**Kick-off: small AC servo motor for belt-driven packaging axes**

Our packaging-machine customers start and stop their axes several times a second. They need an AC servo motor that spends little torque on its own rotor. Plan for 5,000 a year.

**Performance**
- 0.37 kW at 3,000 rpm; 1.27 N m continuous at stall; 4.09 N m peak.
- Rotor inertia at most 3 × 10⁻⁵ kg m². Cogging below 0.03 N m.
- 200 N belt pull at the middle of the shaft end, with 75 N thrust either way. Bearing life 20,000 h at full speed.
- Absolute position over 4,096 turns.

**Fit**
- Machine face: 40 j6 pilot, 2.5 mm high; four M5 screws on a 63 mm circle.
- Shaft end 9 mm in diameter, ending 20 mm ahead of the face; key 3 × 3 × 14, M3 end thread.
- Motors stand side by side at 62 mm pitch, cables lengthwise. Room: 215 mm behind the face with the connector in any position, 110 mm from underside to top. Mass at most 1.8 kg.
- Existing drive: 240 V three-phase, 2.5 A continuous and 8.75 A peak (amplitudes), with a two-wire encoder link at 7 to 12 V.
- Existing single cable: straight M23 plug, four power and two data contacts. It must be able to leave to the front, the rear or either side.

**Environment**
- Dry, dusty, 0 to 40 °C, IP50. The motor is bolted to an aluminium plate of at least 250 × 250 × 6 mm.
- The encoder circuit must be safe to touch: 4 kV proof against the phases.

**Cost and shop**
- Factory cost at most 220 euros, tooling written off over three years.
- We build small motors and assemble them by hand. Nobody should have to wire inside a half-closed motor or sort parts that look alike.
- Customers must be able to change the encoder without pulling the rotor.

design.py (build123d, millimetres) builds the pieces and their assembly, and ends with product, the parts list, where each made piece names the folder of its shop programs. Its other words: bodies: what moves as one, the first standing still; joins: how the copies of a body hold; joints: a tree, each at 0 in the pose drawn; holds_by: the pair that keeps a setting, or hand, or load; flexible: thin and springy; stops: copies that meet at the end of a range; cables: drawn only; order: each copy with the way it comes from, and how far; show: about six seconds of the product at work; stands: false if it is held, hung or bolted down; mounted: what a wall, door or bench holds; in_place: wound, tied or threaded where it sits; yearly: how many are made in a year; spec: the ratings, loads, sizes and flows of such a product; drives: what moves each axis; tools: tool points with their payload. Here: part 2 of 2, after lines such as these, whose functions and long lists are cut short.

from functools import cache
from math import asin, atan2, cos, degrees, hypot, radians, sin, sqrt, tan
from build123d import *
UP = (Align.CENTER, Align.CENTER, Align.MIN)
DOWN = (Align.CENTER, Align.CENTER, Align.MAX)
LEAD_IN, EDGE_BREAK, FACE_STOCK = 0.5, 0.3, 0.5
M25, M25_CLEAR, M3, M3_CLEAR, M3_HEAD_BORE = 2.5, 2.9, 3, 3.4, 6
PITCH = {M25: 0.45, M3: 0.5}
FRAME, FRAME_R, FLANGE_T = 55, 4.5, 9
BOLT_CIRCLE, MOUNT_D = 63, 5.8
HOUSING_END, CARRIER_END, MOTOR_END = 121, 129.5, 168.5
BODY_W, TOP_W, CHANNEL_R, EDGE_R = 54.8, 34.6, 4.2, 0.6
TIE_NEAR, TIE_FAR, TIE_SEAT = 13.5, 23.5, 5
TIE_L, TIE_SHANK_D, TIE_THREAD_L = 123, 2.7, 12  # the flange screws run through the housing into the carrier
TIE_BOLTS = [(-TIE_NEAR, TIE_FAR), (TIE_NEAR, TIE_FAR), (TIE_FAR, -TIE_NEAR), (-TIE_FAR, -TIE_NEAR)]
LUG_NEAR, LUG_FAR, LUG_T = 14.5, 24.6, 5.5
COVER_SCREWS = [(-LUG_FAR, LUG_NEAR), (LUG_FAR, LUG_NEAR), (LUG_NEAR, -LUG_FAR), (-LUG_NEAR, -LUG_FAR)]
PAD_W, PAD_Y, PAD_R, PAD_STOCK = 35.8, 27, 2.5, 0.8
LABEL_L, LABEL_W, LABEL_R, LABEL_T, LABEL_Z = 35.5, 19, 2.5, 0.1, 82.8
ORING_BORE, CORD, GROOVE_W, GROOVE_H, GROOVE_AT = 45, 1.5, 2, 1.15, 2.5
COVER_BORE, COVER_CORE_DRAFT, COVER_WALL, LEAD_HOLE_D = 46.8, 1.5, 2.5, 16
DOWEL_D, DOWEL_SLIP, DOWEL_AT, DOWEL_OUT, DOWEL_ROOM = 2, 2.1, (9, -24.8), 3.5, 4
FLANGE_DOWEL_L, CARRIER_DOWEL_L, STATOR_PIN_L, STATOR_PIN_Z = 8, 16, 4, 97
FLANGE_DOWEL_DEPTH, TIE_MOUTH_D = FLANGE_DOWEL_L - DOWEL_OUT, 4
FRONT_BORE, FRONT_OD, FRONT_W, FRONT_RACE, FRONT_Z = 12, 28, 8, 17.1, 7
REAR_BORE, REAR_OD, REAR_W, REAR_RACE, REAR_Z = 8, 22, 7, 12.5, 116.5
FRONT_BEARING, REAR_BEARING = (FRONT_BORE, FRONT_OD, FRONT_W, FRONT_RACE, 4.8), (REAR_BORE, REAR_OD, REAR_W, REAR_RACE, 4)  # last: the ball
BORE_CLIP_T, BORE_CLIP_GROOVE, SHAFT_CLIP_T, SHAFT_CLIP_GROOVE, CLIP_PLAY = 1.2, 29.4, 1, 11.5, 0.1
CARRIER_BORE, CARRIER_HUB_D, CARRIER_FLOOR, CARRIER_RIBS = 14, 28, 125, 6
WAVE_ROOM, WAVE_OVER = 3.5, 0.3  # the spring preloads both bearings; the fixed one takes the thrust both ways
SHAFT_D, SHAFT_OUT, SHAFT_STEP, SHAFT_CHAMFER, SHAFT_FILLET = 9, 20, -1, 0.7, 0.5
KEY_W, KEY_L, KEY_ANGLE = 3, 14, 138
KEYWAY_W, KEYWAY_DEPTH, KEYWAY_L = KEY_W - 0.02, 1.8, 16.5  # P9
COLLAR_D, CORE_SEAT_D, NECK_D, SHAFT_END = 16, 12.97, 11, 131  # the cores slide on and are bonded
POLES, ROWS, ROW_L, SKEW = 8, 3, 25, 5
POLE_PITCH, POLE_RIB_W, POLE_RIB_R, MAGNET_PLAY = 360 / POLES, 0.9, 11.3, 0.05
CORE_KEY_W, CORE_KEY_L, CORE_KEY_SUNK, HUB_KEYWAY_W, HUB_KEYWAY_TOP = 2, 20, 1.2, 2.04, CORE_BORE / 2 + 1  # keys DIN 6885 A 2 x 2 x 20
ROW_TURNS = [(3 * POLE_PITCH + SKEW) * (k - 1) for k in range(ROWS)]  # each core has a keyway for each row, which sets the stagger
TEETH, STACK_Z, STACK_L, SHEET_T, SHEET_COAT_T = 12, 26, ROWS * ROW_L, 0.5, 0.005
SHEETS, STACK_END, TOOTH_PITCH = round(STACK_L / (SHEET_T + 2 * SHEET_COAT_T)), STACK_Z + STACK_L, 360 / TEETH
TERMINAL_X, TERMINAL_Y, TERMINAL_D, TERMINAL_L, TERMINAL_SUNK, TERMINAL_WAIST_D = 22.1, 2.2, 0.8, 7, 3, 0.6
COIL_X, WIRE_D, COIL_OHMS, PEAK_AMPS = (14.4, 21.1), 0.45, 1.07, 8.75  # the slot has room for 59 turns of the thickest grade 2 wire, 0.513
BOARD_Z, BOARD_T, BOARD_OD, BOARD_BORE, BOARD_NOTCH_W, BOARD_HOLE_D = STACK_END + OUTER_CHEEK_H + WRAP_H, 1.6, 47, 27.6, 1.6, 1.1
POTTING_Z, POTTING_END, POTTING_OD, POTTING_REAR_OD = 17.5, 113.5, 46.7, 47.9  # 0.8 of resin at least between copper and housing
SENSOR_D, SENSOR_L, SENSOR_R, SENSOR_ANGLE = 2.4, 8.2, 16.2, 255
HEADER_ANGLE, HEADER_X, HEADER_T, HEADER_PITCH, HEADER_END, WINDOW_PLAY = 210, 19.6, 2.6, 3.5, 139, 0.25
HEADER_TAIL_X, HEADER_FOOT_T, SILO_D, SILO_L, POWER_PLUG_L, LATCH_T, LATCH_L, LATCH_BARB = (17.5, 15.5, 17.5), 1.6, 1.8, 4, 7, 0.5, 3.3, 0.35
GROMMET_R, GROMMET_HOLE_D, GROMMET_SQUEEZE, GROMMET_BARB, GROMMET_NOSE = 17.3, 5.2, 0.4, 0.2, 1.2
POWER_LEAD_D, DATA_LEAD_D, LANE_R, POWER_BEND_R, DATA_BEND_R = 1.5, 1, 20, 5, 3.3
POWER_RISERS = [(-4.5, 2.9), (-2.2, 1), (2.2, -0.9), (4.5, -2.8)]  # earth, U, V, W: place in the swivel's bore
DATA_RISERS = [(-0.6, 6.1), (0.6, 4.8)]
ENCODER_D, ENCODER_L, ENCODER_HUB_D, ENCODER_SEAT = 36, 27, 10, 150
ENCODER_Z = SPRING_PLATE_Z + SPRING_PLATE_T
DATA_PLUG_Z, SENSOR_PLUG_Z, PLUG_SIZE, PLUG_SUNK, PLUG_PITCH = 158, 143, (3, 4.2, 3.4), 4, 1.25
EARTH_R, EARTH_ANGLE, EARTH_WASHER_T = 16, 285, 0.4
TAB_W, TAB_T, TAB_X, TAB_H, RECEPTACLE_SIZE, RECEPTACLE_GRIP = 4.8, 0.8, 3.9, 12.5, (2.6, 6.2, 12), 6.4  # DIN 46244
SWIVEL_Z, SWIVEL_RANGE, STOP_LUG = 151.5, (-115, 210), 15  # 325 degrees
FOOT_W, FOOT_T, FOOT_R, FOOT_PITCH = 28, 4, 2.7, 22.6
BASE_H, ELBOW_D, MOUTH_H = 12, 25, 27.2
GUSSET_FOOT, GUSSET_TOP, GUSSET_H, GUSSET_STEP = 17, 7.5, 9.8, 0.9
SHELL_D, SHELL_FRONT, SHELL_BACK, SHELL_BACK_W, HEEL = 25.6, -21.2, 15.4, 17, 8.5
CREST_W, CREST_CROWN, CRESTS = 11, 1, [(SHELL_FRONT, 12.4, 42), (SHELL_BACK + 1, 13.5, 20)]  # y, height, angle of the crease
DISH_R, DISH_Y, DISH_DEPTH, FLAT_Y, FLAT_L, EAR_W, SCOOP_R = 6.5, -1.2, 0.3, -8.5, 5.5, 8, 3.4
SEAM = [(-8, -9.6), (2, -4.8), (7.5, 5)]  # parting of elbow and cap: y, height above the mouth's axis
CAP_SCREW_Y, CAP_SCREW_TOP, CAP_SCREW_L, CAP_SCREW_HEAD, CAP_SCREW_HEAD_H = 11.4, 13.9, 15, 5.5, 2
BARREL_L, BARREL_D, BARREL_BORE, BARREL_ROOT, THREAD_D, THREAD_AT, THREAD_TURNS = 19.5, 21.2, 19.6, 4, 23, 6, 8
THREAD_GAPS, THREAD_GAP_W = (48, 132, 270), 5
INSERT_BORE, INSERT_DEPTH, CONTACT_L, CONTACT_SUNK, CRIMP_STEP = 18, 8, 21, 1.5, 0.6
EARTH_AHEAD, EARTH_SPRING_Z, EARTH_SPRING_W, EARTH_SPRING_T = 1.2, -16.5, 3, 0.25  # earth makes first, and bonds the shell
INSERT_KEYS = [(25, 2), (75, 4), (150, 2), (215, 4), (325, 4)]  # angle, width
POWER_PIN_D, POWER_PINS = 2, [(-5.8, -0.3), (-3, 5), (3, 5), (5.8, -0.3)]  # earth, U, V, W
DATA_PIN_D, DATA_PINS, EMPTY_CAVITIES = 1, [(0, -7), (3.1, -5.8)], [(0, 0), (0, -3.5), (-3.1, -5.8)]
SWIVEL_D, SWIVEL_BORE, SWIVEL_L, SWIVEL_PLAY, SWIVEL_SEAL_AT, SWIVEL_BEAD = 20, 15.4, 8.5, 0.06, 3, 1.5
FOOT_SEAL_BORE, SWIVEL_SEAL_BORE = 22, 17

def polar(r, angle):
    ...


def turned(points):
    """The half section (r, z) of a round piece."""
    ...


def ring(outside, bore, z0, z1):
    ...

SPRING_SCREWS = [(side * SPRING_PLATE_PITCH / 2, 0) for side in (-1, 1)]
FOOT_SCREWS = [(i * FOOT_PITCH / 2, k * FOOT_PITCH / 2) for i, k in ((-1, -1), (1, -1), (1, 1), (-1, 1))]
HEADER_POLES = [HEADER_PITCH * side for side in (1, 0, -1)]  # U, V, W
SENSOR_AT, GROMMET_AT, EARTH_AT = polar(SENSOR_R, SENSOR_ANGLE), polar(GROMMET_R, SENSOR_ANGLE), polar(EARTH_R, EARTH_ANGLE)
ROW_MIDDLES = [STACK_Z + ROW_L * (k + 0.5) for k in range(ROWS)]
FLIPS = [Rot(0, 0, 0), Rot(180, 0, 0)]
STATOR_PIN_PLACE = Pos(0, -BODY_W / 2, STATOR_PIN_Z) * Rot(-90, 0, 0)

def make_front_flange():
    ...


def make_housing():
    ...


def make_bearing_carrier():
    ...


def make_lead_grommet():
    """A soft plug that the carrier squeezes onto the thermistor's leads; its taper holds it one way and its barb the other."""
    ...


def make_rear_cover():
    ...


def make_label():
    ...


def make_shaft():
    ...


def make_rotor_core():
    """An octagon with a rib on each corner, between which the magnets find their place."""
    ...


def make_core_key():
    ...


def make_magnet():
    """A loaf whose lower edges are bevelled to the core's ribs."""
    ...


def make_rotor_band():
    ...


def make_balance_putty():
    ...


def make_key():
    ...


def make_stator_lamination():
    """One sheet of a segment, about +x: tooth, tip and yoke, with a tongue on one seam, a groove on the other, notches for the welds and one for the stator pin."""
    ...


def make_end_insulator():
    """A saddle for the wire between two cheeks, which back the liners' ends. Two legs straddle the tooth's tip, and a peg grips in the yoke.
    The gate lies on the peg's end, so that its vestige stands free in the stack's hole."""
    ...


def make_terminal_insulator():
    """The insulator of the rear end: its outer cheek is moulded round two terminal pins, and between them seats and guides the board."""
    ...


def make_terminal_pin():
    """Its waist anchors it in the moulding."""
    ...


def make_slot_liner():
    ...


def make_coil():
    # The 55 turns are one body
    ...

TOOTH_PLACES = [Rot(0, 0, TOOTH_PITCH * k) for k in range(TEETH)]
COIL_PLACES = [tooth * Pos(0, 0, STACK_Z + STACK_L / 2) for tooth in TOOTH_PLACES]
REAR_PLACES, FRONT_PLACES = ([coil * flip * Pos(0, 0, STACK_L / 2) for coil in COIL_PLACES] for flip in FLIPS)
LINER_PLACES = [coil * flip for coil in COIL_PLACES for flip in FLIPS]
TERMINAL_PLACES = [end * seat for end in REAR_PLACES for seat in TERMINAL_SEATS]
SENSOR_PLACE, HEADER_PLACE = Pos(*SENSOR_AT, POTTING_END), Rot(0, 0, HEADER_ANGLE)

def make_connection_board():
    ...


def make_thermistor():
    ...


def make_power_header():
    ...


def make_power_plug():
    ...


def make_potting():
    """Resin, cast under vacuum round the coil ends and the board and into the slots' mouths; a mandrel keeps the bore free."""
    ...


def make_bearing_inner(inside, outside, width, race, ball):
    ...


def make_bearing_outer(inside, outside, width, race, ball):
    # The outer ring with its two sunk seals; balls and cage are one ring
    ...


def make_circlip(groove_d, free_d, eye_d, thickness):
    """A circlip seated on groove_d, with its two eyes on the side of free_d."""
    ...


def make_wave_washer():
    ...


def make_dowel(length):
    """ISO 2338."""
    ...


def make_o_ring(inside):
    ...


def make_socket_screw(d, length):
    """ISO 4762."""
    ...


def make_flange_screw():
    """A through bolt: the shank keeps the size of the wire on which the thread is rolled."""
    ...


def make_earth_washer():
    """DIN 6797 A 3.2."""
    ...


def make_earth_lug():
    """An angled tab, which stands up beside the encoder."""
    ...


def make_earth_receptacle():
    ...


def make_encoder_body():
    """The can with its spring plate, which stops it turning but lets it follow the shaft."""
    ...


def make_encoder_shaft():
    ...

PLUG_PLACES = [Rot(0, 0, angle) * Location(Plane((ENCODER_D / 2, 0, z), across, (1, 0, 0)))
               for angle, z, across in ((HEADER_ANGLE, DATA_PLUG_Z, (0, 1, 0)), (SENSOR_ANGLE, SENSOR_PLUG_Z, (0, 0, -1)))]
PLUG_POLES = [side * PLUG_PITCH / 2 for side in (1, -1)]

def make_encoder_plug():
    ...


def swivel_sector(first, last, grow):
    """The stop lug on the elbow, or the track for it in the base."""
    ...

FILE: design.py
def make_connector_base():
    bead = BASE_H - SWIVEL_L
    with BuildPart() as base:
        with BuildSketch():
            RectangleRounded(FOOT_W, FOOT_W, FOOT_R)
        extrude(amount=FOOT_T)
        chamfer(base.edges().group_by(Axis.Z)[0], EDGE_BREAK)
        Cylinder(SHELL_D / 2, BASE_H, align=UP)
        for side in (Plane.XZ, Plane.YZ):
            with BuildSketch(side):
                Polygon((-GUSSET_FOOT / 2, FOOT_T), (GUSSET_FOOT / 2, FOOT_T), (GUSSET_TOP / 2, GUSSET_H), (-GUSSET_TOP / 2, GUSSET_H), align=None)
            extrude(amount=FOOT_W / 2, both=True)
            with BuildSketch(side):
                Rectangle(GUSSET_TOP + 2, BASE_H - LEAD_IN, align=(Align.CENTER, Align.MIN))
            extrude(amount=FOOT_W / 2 - GUSSET_STEP, both=True)
        # Two ears on the collar flank each screw
        with BuildSketch():
            with PolarLocations(SHELL_D / 2, len(FOOT_SCREWS), 45):
                Rectangle(1, EAR_W)
        extrude(amount=BASE_H - LEAD_IN)
        with Locations(*[(x, y, FOOT_T) for x, y in FOOT_SCREWS]):
            Cylinder(SCOOP_R, BASE_H, align=UP, mode=Mode.SUBTRACT)
        Hole(LEAD_HOLE_D / 2)
        add(ring(SWIVEL_D + SWIVEL_PLAY, 0, bead, BASE_H), mode=Mode.SUBTRACT)
        add(ring(SWIVEL_D + SWIVEL_BEAD + 0.2, 0, bead - SWIVEL_BEAD - 0.1, bead + 0.02), mode=Mode.SUBTRACT)
        add(Pos(0, 0, BASE_H) * swivel_sector(SWIVEL_RANGE[0] - STOP_LUG / 2, SWIVEL_RANGE[1] + STOP_LUG / 2, 0.1), mode=Mode.SUBTRACT)
        add(ring(FOOT_SEAL_BORE + CORD + GROOVE_W, FOOT_SEAL_BORE + CORD - GROOVE_W, 0, GROOVE_H), mode=Mode.SUBTRACT)
        with Locations(*FOOT_SCREWS):
            Hole(M25_CLEAR / 2)
    return base.part


@cache
def connector_shell():
    """Elbow and cap as one body, about the point where the swivel's axis meets the mouth's."""
    r, back = SHELL_D / 2, SHELL_BACK_W / 2
    with BuildPart() as shell:
        for y, crest, angle in CRESTS:
            x, z = polar(r, angle)
            with BuildSketch(Plane.XZ.offset(-y)):
                with BuildLine():
                    ThreePointArc((-x, z), (0, -r), (x, z))
                    Line((x, z), (CREST_W / 2, crest))
                    ThreePointArc((CREST_W / 2, crest), (0, crest + CREST_CROWN), (-CREST_W / 2, crest))
                    Line((-CREST_W / 2, crest), (-x, z))
                make_face()
        loft(ruled=True)
        with Locations((0, 0, -HEEL)):
            Box(SHELL_D - 3.5, SHELL_BACK + 0.5, HEEL + SEAM[-1][1], align=(Align.CENTER, Align.MIN, Align.MIN))
        with BuildSketch():
            with BuildLine():
                Polyline((-back, SHELL_BACK - 1.5), (-r - 1, 1), (-r - 1, SHELL_FRONT), (r + 1, SHELL_FRONT), (r + 1, 1), (back, SHELL_BACK - 1.5))
                ThreePointArc((back, SHELL_BACK - 1.5), (0, SHELL_BACK), (-back, SHELL_BACK - 1.5))
            make_face()
        extrude(amount=SHELL_D, both=True, mode=Mode.INTERSECT)
        # A shallow dish behind a step across the crest, spanner flats, the arrow that lines up the plug, and a small ring
        with BuildPart(mode=Mode.SUBTRACT):
            with BuildSketch(Plane.XY.offset(CRESTS[0][1])):
                Circle(DISH_R)
                with Locations((0, DISH_Y)):
                    Rectangle(CREST_W - 1, 2 * DISH_R, align=(Align.CENTER, Align.MIN), mode=Mode.INTERSECT)
            extrude(amount=3 * CREST_CROWN)
            add(Pos(0, 0, -DISH_DEPTH) * shell.part, mode=Mode.SUBTRACT)
        with Locations(*[(side * r, FLAT_Y, 0) for side in (-1, 1)]):
            Box(2, FLAT_L, SHELL_D, mode=Mode.SUBTRACT)
        with BuildSketch(Plane.XY.offset(CRESTS[0][1] + 0.8)):
            with Locations((0, SHELL_FRONT + 3.5)):
                RegularPolygon(2, 3, rotation=-90)
        with BuildSketch(Plane.XY.offset(CRESTS[1][1])):
            Circle(2.4)
            Circle(1.6, mode=Mode.SUBTRACT)
        extrude(amount=2, mode=Mode.SUBTRACT)
    return shell.part


def cap_side():
    """All that lies on the cap's side of the seam."""
    with BuildPart() as side:
        with BuildSketch(Plane.YZ):
            with BuildLine():
                ThreePointArc(*SEAM)
                Polyline(SEAM[-1], (SHELL_D, SEAM[-1][1]), (SHELL_D, SHELL_D), (-SHELL_D, SHELL_D), (-SHELL_D, -SHELL_D / 2 - 1),
                         (-ELBOW_D / 2 - 1, -SHELL_D / 2 - 1), SEAM[0])
            make_face()
        extrude(amount=SHELL_D, both=True)
    return side.part


@cache
def connector_room():
    """The way for the leads, the barrel's seat and the cap screw's hole."""
    with BuildPart() as room:
        Cylinder(SWIVEL_BORE / 2, MOUTH_H, align=DOWN)
        with BuildSketch(Plane.XZ.offset(-SWIVEL_BORE / 2 + 1)):
            Circle(BARREL_BORE / 2 - 1)
        extrude(amount=SHELL_D + BARREL_L)
        with BuildSketch(Plane.XZ.offset(-SHELL_FRONT)):
            Circle(BARREL_D / 2)
        extrude(amount=-BARREL_ROOT)
        add(Pos(0, CAP_SCREW_Y, CAP_SCREW_TOP) * ring(CAP_SCREW_HEAD + 0.4, 0, -CAP_SCREW_HEAD_H, 2))
        add(Pos(0, CAP_SCREW_Y, CAP_SCREW_TOP) * ring(M3, 0, -CAP_SCREW_L - 1, 0))
    return room.part


def make_connector_elbow():
    foot = BASE_H - MOUTH_H
    seal = foot - SWIVEL_SEAL_AT
    with BuildPart() as elbow:
        add(connector_shell())
        Cylinder(ELBOW_D / 2, -foot, align=DOWN)
        chamfer(elbow.edges().group_by(Axis.Z)[0], EDGE_BREAK)
        add(cap_side(), mode=Mode.SUBTRACT)
        add(ring(SWIVEL_D, 0, foot - SWIVEL_L, foot))
        add(ring(SWIVEL_D + SWIVEL_BEAD, 0, foot - SWIVEL_L - SWIVEL_BEAD, foot - SWIVEL_L))
        add(ring(ELBOW_D, SWIVEL_D + SWIVEL_PLAY - 2 * GROOVE_H, seal - GROOVE_W / 2, seal + GROOVE_W / 2), mode=Mode.SUBTRACT)
        add(Pos(0, 0, foot) * swivel_sector(-STOP_LUG / 2, STOP_LUG / 2, 0))
        add(connector_room(), mode=Mode.SUBTRACT)
    return elbow.part


def make_connector_cap():
    with BuildPart() as cap:
        add(connector_shell())
        add(cap_side(), mode=Mode.INTERSECT)
        add(connector_room(), mode=Mode.SUBTRACT)
        with Locations((0, CAP_SCREW_Y)):
            Hole(M3_CLEAR / 2)
    return cap.part


def make_cap_screw():
    with BuildPart() as screw:
        Cylinder(CAP_SCREW_HEAD / 2, CAP_SCREW_HEAD_H, align=DOWN)
        chamfer(screw.edges().group_by(Axis.Z)[-1], EDGE_BREAK)
        Cylinder(M3 / 2, CAP_SCREW_L, align=DOWN)
        with BuildSketch():
            RegularPolygon(1.25, 6, major_radius=False)
        extrude(amount=-1.4, mode=Mode.SUBTRACT)
    return screw.part


def make_connector_barrel():
    """Drawn with the mouth at z = 0. The plug's nut slides through the gaps in the thread and locks with a short turn."""
    r, crest = BARREL_D / 2, THREAD_D / 2  # the thread's turns are rings
    ridges = [point for k in range(THREAD_TURNS) for point in ((crest - 0.6, -THREAD_AT - k), (crest, -THREAD_AT - k - 0.4), (crest, -THREAD_AT - k - 0.6))]
    end = -THREAD_AT - THREAD_TURNS
    with BuildPart() as barrel:
        revolve(turned([(r - 0.2, -THREAD_AT), *ridges, (crest - 0.6, end), (r - 0.2, end)]), Axis.Z)
        Box(BARREL_D + 0.2, SHELL_D, 2 * BARREL_L, mode=Mode.INTERSECT)
        for angle in THREAD_GAPS:
            with PolarLocations(r, 1, angle):
                Box(4, THREAD_GAP_W, 2 * BARREL_L, mode=Mode.SUBTRACT)
        revolve(turned([(BARREL_BORE / 2, 0), (r - EDGE_BREAK, 0), (r, -EDGE_BREAK), (r, end - 1.5), (crest - 0.2, end - 1.8), (crest - 0.2, end - 2.6),
                        (r, end - 2.9), (r, 2.2 - BARREL_L), (ELBOW_D / 2 - 0.5, 2.2 - BARREL_L), (ELBOW_D / 2, 1.7 - BARREL_L), (ELBOW_D / 2, -BARREL_L),
                        (r, -BARREL_L), (r, -BARREL_L - BARREL_ROOT), (BARREL_BORE / 2, -BARREL_L - BARREL_ROOT)]), Axis.Z)
    return barrel.part


def make_connector_insert():
    with BuildPart() as insert:
        add(ring(BARREL_BORE, 0, -BARREL_L - BARREL_ROOT, -EDGE_BREAK))
        with BuildSketch():
            Circle(INSERT_BORE / 2)
            for angle, width in INSERT_KEYS:
                with PolarLocations(INSERT_BORE / 2, 1, angle):
                    Rectangle(1.6, width, mode=Mode.SUBTRACT)
        extrude(amount=-INSERT_DEPTH, mode=Mode.SUBTRACT)
        with Locations(*[(x, y, -INSERT_DEPTH) for x, y in DATA_PINS + EMPTY_CAVITIES]):
            Cylinder(1.4, 0.4, align=UP)
        with Locations(*POWER_PINS):
            Hole((POWER_PIN_D + CRIMP_STEP) / 2)
        with Locations(*DATA_PINS, *EMPTY_CAVITIES):
            Hole((DATA_PIN_D + CRIMP_STEP) / 2)
        with Locations(EARTH_SPRING_PLACE * Pos(1.2 * POWER_PIN_D, 0)):
            Box(4 * POWER_PIN_D, 1.6 * POWER_PIN_D, BARREL_L, align=DOWN, mode=Mode.SUBTRACT)
    return insert.part


EARTH_SPRING_PLACE = Pos(*POWER_PINS[0], EARTH_SPRING_Z) * Rot(0, 0, degrees(atan2(*POWER_PINS[0][::-1])))


def make_earth_spring():
    """A sleeve on the earth contact, with a bowed leaf that presses on the barrel's bore."""
    sleeve, reach = (POWER_PIN_D + CRIMP_STEP) / 2, BARREL_BORE / 2 - hypot(*POWER_PINS[0]) + 0.2
    bow = (reach - sleeve) / 2
    with BuildPart() as spring:
        with BuildSketch():
            with Locations((reach - bow, 0)):
                Circle(bow)
                Circle(bow - EARTH_SPRING_T, mode=Mode.SUBTRACT)
            with Locations((0, -bow / 3)):
                Rectangle(2 * reach, bow, align=(Align.CENTER, Align.MAX), mode=Mode.SUBTRACT)
            Circle(sleeve + EARTH_SPRING_T)
            Circle(sleeve, mode=Mode.SUBTRACT)
        extrude(amount=-EARTH_SPRING_W)
    return spring.part


def make_contact(d, lead_d):
    with BuildPart() as pin:
        add(ring(d, 0, -CONTACT_L, -CONTACT_SUNK))
        fillet(pin.edges().group_by(Axis.Z)[-1], 0.45 * d)
        add(ring(d + CRIMP_STEP, 0, -CONTACT_L, -INSERT_DEPTH - LEAD_IN - EARTH_AHEAD))
        add(ring(lead_d, 0, -CONTACT_L, 4 - CONTACT_L), mode=Mode.SUBTRACT)
    return pin.part


# ---------------------------------------------------------------- places
MOTOR = Location(Plane((0, 0, FRAME / 2), (-1, 0, 0), (0, 1, 0)))
ROTOR = MOTOR * Rot(0, 0, KEY_ANGLE)
ROW_PLACES = [ROTOR * Pos(0, 0, STACK_Z + ROW_L * k) * Rot(0, 0, turn) for k, turn in enumerate(ROW_TURNS)]
FOOT = Pos(0, SWIVEL_Z, FRAME / 2 + PAD_Y)
KNEE = FOOT * Pos(0, 0, MOUTH_H)
MOUTH = KNEE * Pos(0, SHELL_FRONT - BARREL_L, 0) * Rot(90, 0, 0)
EARTH = MOTOR * Pos(*EARTH_AT, CARRIER_END) * Rot(0, 0, EARTH_ANGLE)
RECEPTACLE = EARTH * Pos(TAB_X, 0, TAB_H - RECEPTACLE_GRIP)
POWER_CONTACTS = [MOUTH * Pos(x, y, 0 if k else EARTH_AHEAD) for k, (x, y) in enumerate(POWER_PINS)]
DATA_CONTACTS = [MOUTH * Pos(x, y) for x, y in DATA_PINS]
BODY_SEALS = (FLANGE_T + GROOVE_AT, HOUSING_END - GROOVE_AT, CARRIER_END + GROOVE_AT)

if __name__ == "__main__":
    lamination, magnet, core, putty, label = make_stator_lamination(), make_magnet(), make_rotor_core(), make_balance_putty(), make_label()
    liner, coil, terminal, core_key = make_slot_liner(), make_coil(), make_terminal_pin(), make_core_key()
    body_seal, encoder_plug = make_o_ring(ORING_BORE), make_encoder_plug()
    tie_bolt, cover_screw = make_flange_screw(), make_socket_screw(M3, 12)
    foot_screw, plate_screw = make_socket_screw(M25, 8), make_socket_screw(M25, 5)
    power_contact, data_contact = make_contact(POWER_PIN_D, POWER_LEAD_D), make_contact(DATA_PIN_D, DATA_LEAD_D)
    assembly = Compound(children=[
        MOTOR * make_housing(),  # Housing-1
        MOTOR * make_front_flange(),  # Front flange-1
        MOTOR * make_bearing_carrier(),  # Bearing carrier-1
        MOTOR * Rot(0, 0, SENSOR_ANGLE) * Pos(GROMMET_R, 0) * make_lead_grommet(),  # Lead grommet-1
        MOTOR * make_rear_cover(),  # Rear cover-1
        *[MOTOR * Pos(x, y, TIE_SEAT) * FLIPS[1] * tie_bolt for x, y in TIE_BOLTS],  # Flange screw
        *[MOTOR * Pos(x, y, CARRIER_END + LUG_T) * cover_screw for x, y in COVER_SCREWS],  # Cover screw
        *[MOTOR * Pos(0, 0, z) * body_seal for z in BODY_SEALS],  # Body O-ring
        MOTOR * Pos(*DOWEL_AT, FLANGE_T - FLANGE_DOWEL_DEPTH) * make_dowel(FLANGE_DOWEL_L),  # Flange dowel-1
        MOTOR * Pos(*DOWEL_AT, (HOUSING_END + CARRIER_END - CARRIER_DOWEL_L) / 2) * make_dowel(CARRIER_DOWEL_L),  # Carrier dowel-1
        MOTOR * STATOR_PIN_PLACE * make_dowel(STATOR_PIN_L),  # Stator pin-1
        Pos(0, LABEL_Z, (FRAME + BODY_W) / 2) * label,  # Warning label-1
        Pos(0, LABEL_Z, (FRAME - BODY_W) / 2 - LABEL_T) * label,  # Rating label-1
        *[MOTOR * tooth * Pos(0, 0, STACK_Z + SHEET_COAT_T + STACK_L / SHEETS * k) * lamination for tooth in TOOTH_PLACES for k in range(SHEETS)],  # Stator lamination
        *[MOTOR * place * make_end_insulator() for place in FRONT_PLACES],  # End insulator
        *[MOTOR * place * make_terminal_insulator() for place in REAR_PLACES],  # Terminal insulator
        *[MOTOR * place * terminal for place in TERMINAL_PLACES],  # Terminal pin
        *[MOTOR * place * liner for place in LINER_PLACES],  # Slot liner
        *[MOTOR * place * coil for place in COIL_PLACES],  # Coil
        MOTOR * Pos(0, 0, BOARD_Z) * make_connection_board(),  # Connection board-1
        MOTOR * HEADER_PLACE * make_power_header(),  # Power header-1
        MOTOR * HEADER_PLACE * make_power_plug(),  # Power plug-1
        MOTOR * SENSOR_PLACE * make_thermistor(),  # Thermistor-1
        MOTOR * make_potting(),  # Potting-1
        ROTOR * make_shaft(),  # Shaft-1
        ROTOR * Pos(SHAFT_D / 2 - KEYWAY_DEPTH, 0, -SHAFT_OUT) * make_key(),  # Key-1
        *[ROTOR * Pos(CORE_SEAT_D / 2 - CORE_KEY_SUNK, 0, z) * core_key for z in ROW_MIDDLES],  # Core key
        *[row * core for row in ROW_PLACES],  # Rotor core
        *[row * Rot(0, 0, POLE_PITCH * k) * magnet for row in ROW_PLACES for k in range(POLES)],  # Magnet
        ROW_PLACES[0] * make_rotor_band(),  # Rotor band-1
        *[place * putty for place in (ROW_PLACES[0] * FLIPS[1], ROW_PLACES[-1] * Pos(0, 0, ROW_L))],  # Balance putty
        ROTOR * Pos(0, 0, FRONT_Z) * make_bearing_inner(*FRONT_BEARING),  # Front bearing inner-1
        MOTOR * Pos(0, 0, FRONT_Z) * make_bearing_outer(*FRONT_BEARING),  # Front bearing outer-1
        ROTOR * Pos(0, 0, REAR_Z) * make_bearing_inner(*REAR_BEARING),  # Rear bearing inner-1
        MOTOR * Pos(0, 0, REAR_Z) * make_bearing_outer(*REAR_BEARING),  # Rear bearing outer-1
        MOTOR * Pos(0, 0, FRONT_Z) * Rot(0, 0, 225) * make_circlip(BORE_CLIP_GROOVE, 24.6, 4, BORE_CLIP_T),  # Bore circlip-1
        ROTOR * Pos(0, 0, FRONT_Z) * Rot(0, 0, 135) * make_circlip(SHAFT_CLIP_GROOVE, 14.6, 3, SHAFT_CLIP_T),  # Shaft circlip-1
        MOTOR * Pos(0, 0, REAR_Z + REAR_W + WAVE_ROOM / 2) * make_wave_washer(),  # Wave washer-1
        MOTOR * make_encoder_body(),  # Encoder body-1
        ROTOR * make_encoder_shaft(),  # Encoder shaft-1
        ROTOR * Pos(0, 0, ENCODER_SEAT) * make_socket_screw(M3, 30),  # Encoder screw-1
        *[MOTOR * Pos(x, y, ENCODER_Z) * plate_screw for x, y in SPRING_SCREWS],  # Spring plate screw
        *[MOTOR * socket * encoder_plug for socket in PLUG_PLACES],  # Encoder plug
        EARTH * make_earth_lug(),  # Earth lug-1
        EARTH * Pos(0, 0, TAB_T) * make_earth_washer(),  # Earth washer-1
        EARTH * Pos(0, 0, TAB_T + EARTH_WASHER_T) * make_socket_screw(M3, 6),  # Earth screw-1
        RECEPTACLE * make_earth_receptacle(),  # Earth receptacle-1
        FOOT * make_connector_base(),  # Connector base-1
        FOOT * Pos(0, 0, GROOVE_H / 2) * make_o_ring(FOOT_SEAL_BORE),  # Foot O-ring-1
        *[FOOT * Pos(x, y, FOOT_T) * foot_screw for x, y in FOOT_SCREWS],  # Base screw
        KNEE * make_connector_elbow(),  # Connector elbow-1
        FOOT * Pos(0, 0, BASE_H - SWIVEL_SEAL_AT) * make_o_ring(SWIVEL_SEAL_BORE),  # Swivel O-ring-1
        KNEE * make_connector_cap(),  # Connector cap-1
        KNEE * Pos(0, CAP_SCREW_Y, CAP_SCREW_TOP) * make_cap_screw(),  # Cap screw-1

        MOUTH * make_connector_barrel(),  # Coupling barrel-1
        MOUTH * make_connector_insert(),  # Connector insert-1
        *[place * power_contact for place in POWER_CONTACTS],  # Power contact
        *[place * data_contact for place in DATA_CONTACTS],  # Data contact
        MOUTH * EARTH_SPRING_PLACE * make_earth_spring(),  # Earth spring-1
    ])


# ---------------------------------------------------------------- leads
def way(body, frame, point, heading):
    """A point of a lead, given in the frame of the piece that it passes."""
    at, ahead = ((frame * Pos(*p)).position for p in (point, Vector(point) + Vector(heading).normalized()))
    return [body, [round(v, 2) for v in at], [round(v, 3) for v in ahead - at]]


def in_lane(angle, z):
    """In the gap between encoder and cover, on the way round to the top."""
    return way("frame", MOTOR * Rot(0, 0, angle), (LANE_R, 0, z), (0, -1, 0))


def up_to_contact(riser, pin, contact, bend_r):
    """Out of the lane and up the swivel, where the leads twist, then round the elbow into a contact's crimp."""
    (x, y), reach = riser, LANE_R + bend_r
    leave = asin((x + bend_r) / reach)
    return [in_lane(HEADER_ANGLE - 65, SWIVEL_Z + y), in_lane(90 + degrees(leave), SWIVEL_Z + y),
            way("frame", MOTOR, (-x, reach * cos(leave), SWIVEL_Z + y), (0, 1, 0)),
            way("frame", FOOT, (x, y, 0), (0, 0, 1)),
            way("connector", KNEE, (x, y, pin[1] - 7), (0, 0, 1)),
            way("connector", KNEE, (x, y - 7, pin[1]), (0, -1, 0)),
            way("connector", contact, (0, 0, -CONTACT_L - 3), (0, 0, 1)),
            way("connector", contact, (0, 0, -CONTACT_L), (0, 0, 1))]


def power_lead(k):
    """Earth, U, V or W: back from its plug, and round the encoder beside the others."""
    frame, start, angle = (RECEPTACLE, (0, 0, RECEPTACLE_SIZE[2]), EARTH_ANGLE) if k == 0 else (
        MOTOR * HEADER_PLACE, (HEADER_X, HEADER_POLES[k - 1], HEADER_END + POWER_PLUG_L), HEADER_ANGLE + degrees(HEADER_POLES[k - 1] / HEADER_X))
    z = HEADER_END + POWER_PLUG_L + POWER_BEND_R + 1.1 * POWER_LEAD_D * (len(HEADER_POLES) - k)
    bend = z - (frame * Pos(start)).position.Y
    angles = [angle - degrees(bend / LANE_R), *([HEADER_ANGLE + 20] if k == 0 else []), HEADER_ANGLE - 30]
    return [way("frame", frame, start, (0, 0, 1)), *[in_lane(a, z) for a in angles],
            *up_to_contact(POWER_RISERS[k], POWER_PINS[k], POWER_CONTACTS[k], POWER_BEND_R)]


def data_lead(k):
    socket, top = MOTOR * PLUG_PLACES[0], PLUG_SIZE[1] - PLUG_SUNK
    return [way("frame", socket, (0, PLUG_POLES[k], top), (0, 0, 1)),
            way("frame", socket, (-DATA_BEND_R, PLUG_POLES[k], top + DATA_BEND_R), (-1, 0, 0)),
            in_lane(HEADER_ANGLE - 40, DATA_PLUG_Z + PLUG_POLES[k]), *up_to_contact(DATA_RISERS[k], DATA_PINS[k], DATA_CONTACTS[k], DATA_BEND_R)]


def sensor_lead(y):
    """Through a grommet of its own, far from the phases, to the encoder's second socket."""
    frame, top = MOTOR * Rot(0, 0, SENSOR_ANGLE), ENCODER_D / 2 + PLUG_SIZE[1] - PLUG_SUNK
    return [*[way("frame", frame, (r, y, z), (0, 0, 1)) for r, z in (
        (SENSOR_R, POTTING_END), (GROMMET_R, CARRIER_FLOOR), (GROMMET_R, CARRIER_END + GROMMET_NOSE), (top + DATA_BEND_R, SENSOR_PLUG_Z - DATA_BEND_R))],
            way("frame", frame, (top, y, SENSOR_PLUG_Z), (-1, 0, 0))]


# ---------------------------------------------------------------- product
def copies(name, count):
    return [f"{name}-{k + 1}" for k in range(count)]


def put(names, side=None, travel=0):
    return {"put": names, "from": side, "travel": travel} if side else {"put": names}


def outward(angle):
    """A radial way of the motor, in the product's frame."""
    return [-cos(radians(angle)), 0, sin(radians(angle))]


def sheet(tooth, k):
    return f"Stator lamination-{tooth % TEETH * SHEETS + k + 1}"


def wound_tooth(k):
    """Cap, line and wind one pack; the liners' edges are then folded over the coil."""
    angle = TOOTH_PITCH * k
    return {"group": f"tooth {k + 1}", "steps": [
        put([f"@pack {k + 1}"]), put([f"End insulator-{k + 1}"], FRONT, 10), put([f"@terminals {k + 1}"], REAR, 10),
        put([f"Slot liner-{2 * k + 1}"], outward(angle + 90), 6), put([f"Slot liner-{2 * k + 2}"], outward(angle - 90), 6),
        {"put": [f"Coil-{k + 1}"], "in_place": "wound"}]}


def pack(k):
    """These steps are strokes of the press: the die dots each blank with glue and stacks it in its choke, and a whole pack leaves it."""
    return {"group": f"pack {k + 1}", "steps": [put([sheet(k, 0)]), *[put([sheet(k, i)], REAR, 2) for i in range(1, SHEETS)]]}


def terminals(k):
    """These steps are one shot of the mould: the pins stand in it, and the insulator is moulded round them."""
    return {"group": f"terminals {k + 1}", "steps": [
        put([f"Terminal pin-{2 * k + 1}", f"Terminal pin-{2 * k + 2}"]), put([f"Terminal insulator-{k + 1}"], FRONT, 10)]}


def half_ring(n):
    """Each tooth comes square onto its neighbour's seam, so that no coil slides along another."""
    first, *more = range(n * TEETH // 2, (n + 1) * TEETH // 2)
    return {"group": f"half {n + 1}", "steps": [
        put([f"@tooth {first + 1}"]), *[put([f"@tooth {k + 1}"], outward(TOOTH_PITCH * (k - 0.5) + 90), 30) for k in more]]}


FRONT, REAR, ABOVE, BELOW = [0, -1, 0], [0, 1, 0], [0, 0, 1], [0, 0, -1]
CONNECTOR = "M23 quick-lock angled rotatable receptacle, 4 power and 2 data contacts, leading earth bonded to the shell, 630 V 30 A"
ENCODER = "optical absolute encoder 36 mm, 18 bit, 4096 turns, two-wire link 7 to 12 V 1 W, with spring plate"
HOOD = ["Connector cap-1", "Coupling barrel-1", "Connector insert-1", *copies("Power contact", 4), *copies("Data contact", 2), "Earth spring-1"]
BLACK = "#1c1d20 paint"

product = {
    "name": "Low-inertia AC servo motor, 63 frame, 0.37 kW",
    "yearly": 5000,
    "pieces": {
        "Housing": {"folder": "housing", "material": "aluminium 6063-T6", "finish": BLACK},
        "Front flange": {"folder": "front_flange", "material": "aluminium A380", "finish": "aluminium"},  # its rim is painted black
        "Bearing carrier": {"folder": "bearing_carrier", "material": "aluminium A380", "finish": BLACK,
                            "threads": [{"male": False, "d": M3, "pitch": PITCH[M3], "from": [x, y, HOUSING_END], "to": [x, y, CARRIER_END]} for x, y in TIE_BOLTS]},
        "Rear cover": {"folder": "rear_cover", "material": "aluminium A380", "finish": BLACK},
        # Class 10.9, tightened to 0.9 N m: 0.55 of yield with the housing hot
        "Flange screw": {"folder": "flange_screw", "material": "bolt steel 23MnB4", "finish": "zinc steel",
                         "threads": [{"male": True, "d": M3, "pitch": PITCH[M3], "from": [0, 0, TIE_THREAD_L - TIE_L], "to": [0, 0, -TIE_L]}]},
        "Shaft": {"folder": "shaft", "material": "steel C45", "finish": "steel"},
        "Rotor core": {"folder": "rotor_core", "material": "sintered steel", "finish": "steel"},
        # Strip to EN 10106, with a weldable phosphate insulation
        "Stator lamination": {"folder": "stator_lamination", "material": "electrical steel M400-50A", "finish": "steel"},
        "End insulator": {"folder": "end_insulator", "material": "PA6-GF30 V0", "finish": "#e6dfc8 plastic"},
        "Terminal insulator": {"folder": "terminal_insulator", "material": "PA6-GF30 V0", "finish": "#e6dfc8 plastic"},
        "Slot liner": {"folder": "slot_liner", "material": "PET", "finish": "#f1ead2 plastic"},
        "Connection board": {"folder": "connection_board", "material": "FR4", "finish": "green plastic"},
        "Lead grommet": {"folder": "lead_grommet", "material": "silicone", "finish": "#a8432c rubber"},
        "Warning label": {"folder": "label", "material": "PET", "finish": "#e4e8ea plastic"},
        "Rating label": {"folder": "label", "material": "PET", "finish": "#c8cacc plastic"},
        # Coil, potting, band and putty are bought as wire, resin and tape, and get their shape in assembly
        "Coil": {"bought": f"enamelled copper wire {WIRE_D} grade 2, class H, 55 turns wound on the tooth", "material": "copper", "finish": "copper", "grams": 14.3},
        "Terminal pin": {"bought": f"winding terminal pin {TERMINAL_D} x {TERMINAL_L}, waisted for insert moulding, tinned", "material": "phosphor bronze", "finish": "tin", "grams": 0.03},
        "Power header": {"bought": "keyed shrouded stacking header, 3 poles, 3.5 pitch, 28 high, 600 V 10 A, 150 C", "finish": "#26282b plastic", "grams": 1.4},
        "Power plug": {"bought": "keyed latching crimp plug, 3 poles, 3.5 pitch, 600 V 10 A, 150 C", "material": "PPS-GF40", "finish": "#d9d2bc plastic", "grams": 0.5},
        "Potting": {"bought": "epoxy potting resin, class F", "material": "epoxy resin", "finish": "clear", "grams": 25},
        "Thermistor": {"bought": f"NTC thermistor 10k, {SENSOR_D} x {SENSOR_L}, 200 C, double-sleeved with triple-insulated leads, proof 4 kV", "finish": "black plastic", "grams": 0.2},
        # The blanks are all alike; the banded rotor is magnetised in one pulse, north and south outward in turn, clocked by the shaft's keyway
        "Magnet": {"bought": "NdFeB loaf magnet N42SH 25 x 7.8 x 2.85, oriented through its thickness, unmagnetised, nickel-plated", "finish": "nickel", "grams": 3.8},
        "Rotor band": {"bought": "glass-fibre banding tape 0.15 with resin", "material": "glass fibre", "finish": "#c9b56b plastic", "grams": 1.7},
        "Balance putty": {"bought": "epoxy balancing putty", "finish": "#4c7f9c plastic", "grams": 0.04},
        "Key": {"bought": "parallel key DIN 6885 B 3 x 3 x 14", "material": "steel C45", "finish": "steel", "grams": 1},
        "Core key": {"bought": "parallel key DIN 6885 A 2 x 2 x 20", "material": "steel C45", "finish": "steel", "grams": 0.6},
        "Flange dowel": {"bought": f"ISO2338 {DOWEL_D}x{FLANGE_DOWEL_L}"},
        "Carrier dowel": {"bought": f"ISO2338 {DOWEL_D}x{CARRIER_DOWEL_L}"},
        "Stator pin": {"bought": f"ISO2338 {DOWEL_D}x{STATOR_PIN_L}"},
        "Front bearing inner": {"bought": "BEARING 6001"},
        "Front bearing outer": {"bought": "BEARING 6001", "finish": "blackened steel"},
        "Rear bearing inner": {"bought": "BEARING 608"},
        "Rear bearing outer": {"bought": "BEARING 608", "finish": "blackened steel"},
        "Bore circlip": {"bought": "circlip DIN 472 28 x 1.2", "material": "spring steel", "finish": "blackened steel", "grams": 1.8, "flexible": True},
        "Shaft circlip": {"bought": "circlip DIN 471 12 x 1", "material": "spring steel", "finish": "blackened steel", "grams": 0.5, "flexible": True},
        "Wave washer": {"bought": "crest-to-crest wave spring washer 21.6 x 16.6 x 0.3, 4 turns of 3.5 waves, free height 5.1, 40 N at 3.5", "material": "spring steel", "finish": "steel", "grams": 1.4, "flexible": True},
        "Encoder body": {"bought": ENCODER, "finish": "stainless steel", "grams": 58},
        "Encoder shaft": {"bought": ENCODER, "finish": "stainless steel", "grams": 12},
        "Encoder plug": {"bought": "keyed latching plug, 2 poles, 1.25 pitch, 1 A", "material": "PA6", "finish": "#2a7fc0 plastic", "grams": 0.2},
        "Connector base": {"bought": CONNECTOR, "material": "zinc", "finish": BLACK, "grams": 24},
        "Connector elbow": {"bought": CONNECTOR, "material": "zinc", "finish": BLACK, "grams": 33},
        "Connector cap": {"bought": CONNECTOR, "material": "zinc", "finish": BLACK, "grams": 35},
        "Cap screw": {"bought": CONNECTOR, "material": "steel", "finish": "blackened steel", "grams": 1},
        "Coupling barrel": {"bought": CONNECTOR, "material": "zinc", "finish": "nickel", "grams": 12},
        "Connector insert": {"bought": CONNECTOR, "material": "PBT-GF30 V0", "finish": "#5a1a16 plastic", "grams": 6},
        "Power contact": {"bought": CONNECTOR, "material": "brass", "finish": "gold", "grams": 0.7},
        "Data contact": {"bought": CONNECTOR, "material": "brass", "finish": "gold", "grams": 0.2},
        "Earth spring": {"bought": CONNECTOR, "material": "phosphor bronze", "finish": "nickel", "grams": 0.1, "flexible": True},
        "Swivel O-ring": {"bought": CONNECTOR, "material": "rubber FKM", "finish": "black rubber", "grams": 0.2},
        "Foot O-ring": {"bought": f"ORING {FOOT_SEAL_BORE}x{CORD}", "material": "rubber FKM"},
        "Body O-ring": {"bought": f"ORING {ORING_BORE}x{CORD}", "material": "rubber FKM"},
        "Earth lug": {"bought": "angled earth tab DIN 46244 4.8 x 0.8 for M3, tinned", "material": "brass", "finish": "tin", "grams": 0.6},
        "Earth receptacle": {"bought": "locking flat receptacle clip 4.8 x 0.8, 16 A, tinned", "material": "brass", "finish": "tin", "grams": 0.6},
        "Earth washer": {"bought": "toothed lock washer DIN 6797 A 3.2", "material": "spring steel", "finish": "zinc steel", "grams": 0.05},
        "Earth screw": {"bought": "ISO4762 M3x6", "finish": "zinc steel"},
        "Cover screw": {"bought": "ISO4762 M3x12", "finish": "blackened steel"},
        "Base screw": {"bought": "ISO4762 M2.5x8", "finish": "blackened steel"},
        "Encoder screw": {"bought": "ISO4762 M3x30"},
        "Spring plate screw": {"bought": "ISO4762 M2.5x5"},
    },
    "bodies": {
        "frame": ["Housing-1"],
        "rotor": ["Shaft-1", "Key-1", *copies("Core key", ROWS), *copies("Rotor core", ROWS), *copies("Magnet", ROWS * POLES), "Rotor band-1", *copies("Balance putty", 2),
                  "Front bearing inner-1", "Rear bearing inner-1", "Shaft circlip-1", "Encoder shaft-1", "Encoder screw-1"],
        "connector": ["Connector elbow-1", "Swivel O-ring-1", "Cap screw-1", *HOOD],
    },
    "joins": [
        # The sheets are glued in the die, and the segments are laser-tacked on the outer seams
        *[[sheet(t, k), sheet(t, k + 1), "glue"] for t in range(TEETH) for k in range(SHEETS - 1)],
        *[[sheet(t, k), sheet(t + 1, k), "weld"] for t in range(TEETH) for k in (SHEETS * n // 5 for n in (1, 2, 3, 4))],
        [sheet(0, SHEETS // 2), "Housing-1", "press"],
        ["Stator pin-1", "Housing-1", "press"], ["Flange dowel-1", "Front flange-1", "press"], ["Carrier dowel-1", "Bearing carrier-1", "press"],
        *[[f"Coil-{k + 1}", f"{name}-{k + 1}", "tie"] for name in ("End insulator", "Terminal insulator") for k in range(TEETH)],
        *[[f"Coil-{k // 2 + 1}", f"Slot liner-{k + 1}", "tie"] for k in range(2 * TEETH)],
        *[[f"Terminal insulator-{k // 2 + 1}", f"Terminal pin-{k + 1}", "overmould"] for k in range(2 * TEETH)],
        *[[f"Terminal pin-{k + 1}", other, "solder"] for k in range(2 * TEETH) for other in (f"Coil-{k // 2 + 1}", "Connection board-1")],
        ["Power header-1", "Connection board-1", "solder"],
        *[[potted, "Potting-1", "glue"] for potted in (*copies("Coil", TEETH), "Thermistor-1", "Connection board-1", "Power header-1", *[sheet(t, 0) for t in range(TEETH)])],
        *[[part, "Shaft-1", "press"] for part in ("Front bearing inner-1", "Rear bearing inner-1", "Key-1", *copies("Core key", ROWS))],
        # Retaining compound for 180 C holds the keyed cores, and the fixed bearing's outer ring; the circlip backs it up
        *[[core_copy, "Shaft-1", "glue"] for core_copy in copies("Rotor core", ROWS)], ["Front bearing outer-1", "Front flange-1", "glue"],
        *[[f"Magnet-{k + 1}", f"Rotor core-{k // POLES + 1}", "glue"] for k in range(ROWS * POLES)],
        *[["Rotor band-1", banded, "glue"] for banded in copies("Magnet", ROWS * POLES)],
        ["Balance putty-1", "Magnet-1", "glue"], ["Balance putty-2", f"Magnet-{POLES * (ROWS - 1) + 1}", "glue"],
        *[[plug, "Encoder body-1", "snap"] for plug in copies("Encoder plug", 2)], ["Power plug-1", "Power header-1", "snap"],
        ["Earth receptacle-1", "Earth lug-1", "clamp"], ["Lead grommet-1", "Bearing carrier-1", "press"],
        ["Warning label-1", "Housing-1", "glue"], ["Rating label-1", "Housing-1", "glue"],
    ],
    "joints": [
        {"name": "shaft", "type": "hinge", "on": "frame", "moves": "rotor", "at": [0, FRONT_Z + FRONT_W / 2, FRAME / 2], "axis": REAR},
        {"name": "swivel", "type": "hinge", "on": "frame", "moves": "connector", "at": [0, SWIVEL_Z, FRAME / 2 + PAD_Y + BASE_H], "axis": ABOVE,
         "range": list(SWIVEL_RANGE), "holds_by": ["Swivel O-ring-1", "Connector base-1"]},
    ],
    "stops": [{"joint": "swivel", "at": end, "between": ["Connector elbow-1", "Connector base-1"]} for end in SWIVEL_RANGE],
    "drives": [{"joint": "shaft", "by": ["Coil-1", "Magnet-1"], "rated": 1.27, "peak": 4.09, "speed": 3000 * 6, "brake": False}],
    "tools": [{"on": "Shaft-1", "at": [0, -SHAFT_OUT / 2, FRAME / 2], "payload_kg": 20}],  # no weight, but 200 N of belt pull at mid-shaft
    # Rails, all from the drive in its cabinet, which also holds the fuses and the stop circuit (safe torque off):
    #   U, V, W: 240 V three-phase, 2.5 A continuous, 8.75 A peak; power contacts 2 to 4, 0.5 mm2 leads, power plug and header, connection board, coils
    #   earth: power contact 1; its spring bonds the shell, and a 0.5 mm2 lead runs to the tab under a screw of its own on the bearing carrier
    #   encoder: 7 to 12 V, 0.15 A, with its data on the same pair; data contacts, 0.15 mm2 leads, encoder plug 1
    #   thermistor: read by the encoder on encoder plug 2
    # The power leads are ETFE, 600 V. Data and thermistor leads are triple-insulated ETFE, proof 4 kV: reinforced insulation against the phases.
    "cables": [
        *[{"d": POWER_LEAD_D, "finish": f"{colour} plastic", "through": power_lead(k)} for k, colour in enumerate(("green", "brown", "black", "blue"))],
        *[{"d": DATA_LEAD_D, "finish": f"{colour} plastic", "through": data_lead(k)} for k, colour in enumerate(("white", "grey"))],
        *[{"d": DATA_LEAD_D, "finish": "red plastic", "through": sensor_lead(y)} for y in PLUG_POLES],
    ],
    "order": [
        *[step for k in range(TEETH) for step in (pack(k), terminals(k), wound_tooth(k))], half_ring(0), half_ring(1),
        {"group": "stator", "steps": [
            put(["@half 1"]), put(["@half 2"], outward(270 - TOOTH_PITCH / 2), 40), put(["Connection board-1"], REAR, 15),
            put(["Power header-1"], REAR, 15), put(["Thermistor-1"], REAR, 15), {"put": ["Potting-1"], "in_place": "poured"}]},
        {"group": "front end", "steps": [
            put(["Front flange-1"]), put(["Flange dowel-1"], REAR, 15), put(["Body O-ring-1"], REAR, 15),
            put(["Front bearing outer-1", "Front bearing inner-1"], FRONT, 25), put(["Bore circlip-1"], FRONT, 20)]},
        {"group": "rotor", "steps": [
            put(["Shaft-1"]), put(copies("Core key", ROWS), outward(KEY_ANGLE), 10), *[put([core_copy], REAR, 115) for core_copy in copies("Rotor core", ROWS)],
            *[put([f"Magnet-{k + 1}"], outward(KEY_ANGLE + ROW_TURNS[k // POLES] + POLE_PITCH * k), 15) for k in range(ROWS * POLES)],
            {"put": ["Rotor band-1"], "in_place": "wound"},  # cured, magnetised, then balanced
            put(["Balance putty-1"], FRONT, 10), put(["Balance putty-2"], REAR, 10),
            put(["Rear bearing outer-1", "Rear bearing inner-1"], REAR, 25), put(["@front end"], FRONT, 45), put(["Shaft circlip-1"], FRONT, 35)]},
        {"group": "rear end", "steps": [
            put(["Bearing carrier-1"]), put(["Carrier dowel-1"], REAR, 20), put(["Body O-ring-2"], FRONT, 15), put(["Body O-ring-3"], REAR, 15),
            put(["Lead grommet-1"], FRONT, 20), put(["Wave washer-1"], FRONT, 20)]},
        # Cover and connector are wired on the bench: the ready harness is crimped, latched in the insert and led down the open elbow
        {"group": "wired cover", "steps": [
            put(["Rear cover-1"]), put(["Foot O-ring-1"], ABOVE, 15), put(["Connector base-1", "Connector elbow-1", "Swivel O-ring-1"], ABOVE, 30),
            *[{"put": [screw], "path": [[0, 0, 8.5], [2 * x, 0, 0]]} for screw, (x, _) in zip(copies("Base screw", 4), FOOT_SCREWS)],
            put(HOOD, ABOVE, 30), put(["Cap screw-1"], ABOVE, 25)]},
        put(["Housing-1"]), put(["Stator pin-1"], BELOW, 10), put(["@stator"], REAR, 160), put(["@rear end"], REAR, 35), put(["@rotor"], FRONT, 135),
        put(copies("Flange screw", 4), FRONT, 130),
        put(["Earth lug-1"], REAR, 15), put(["Earth washer-1"], REAR, 20), put(["Earth screw-1"], REAR, 20),
        put(["Encoder body-1", "Encoder shaft-1"], REAR, 25), put(["Encoder screw-1"], REAR, 50), put(copies("Spring plate screw", 2), REAR, 40),
        put(["Encoder plug-2"], outward(SENSOR_ANGLE), 15),
        # The cover's three plugs go in while it waits behind the encoder with its pad on their side; turning it upright lays the leads round the encoder
        put(["Earth receptacle-1"], REAR, 30), put(["Power plug-1"], REAR, 30), put(["Encoder plug-1"], outward(HEADER_ANGLE), 15),
        put(["@wired cover"], REAR, 45), put(copies("Cover screw", 4), REAR, 50),
        put(["Key-1"], outward(KEY_ANGLE), 10), put(["Warning label-1"], ABOVE, 10), put(["Rating label-1"], BELOW, 10),
    ],
    "show": [
        {"move": {"swivel": 180}, "seconds": 1}, {"move": {"swivel": 0}, "seconds": 1},
        *[{"move": {"shaft": 120 * k}, "seconds": 0.5} for k in (1, 2, 3)],
        {"move": {"shaft": -720}, "seconds": 2.5},
    ],
    "stands": False,
    "mounted": ["Front flange-1"],
    "spec": {
        "size": [FRAME, SHAFT_OUT + 168, 97], "grams": 1600, "volts": 240, "watts": 370, "ip": 50,
        "mates": [["Front flange-1", f"PCD {BOLT_CIRCLE}"], ["Shaft-1", "M3"]],
        "loads": [{"on": "Shaft-1", "newtons": 200, "way": BELOW, "at": [0, -SHAFT_OUT / 2, FRAME / 2]},
                  {"on": "Shaft-1", "newtons": 75, "way": REAR, "at": [0, -SHAFT_OUT, FRAME / 2]},
                  {"joint": "shaft", "newton_metres": 4.09}],
    },
}
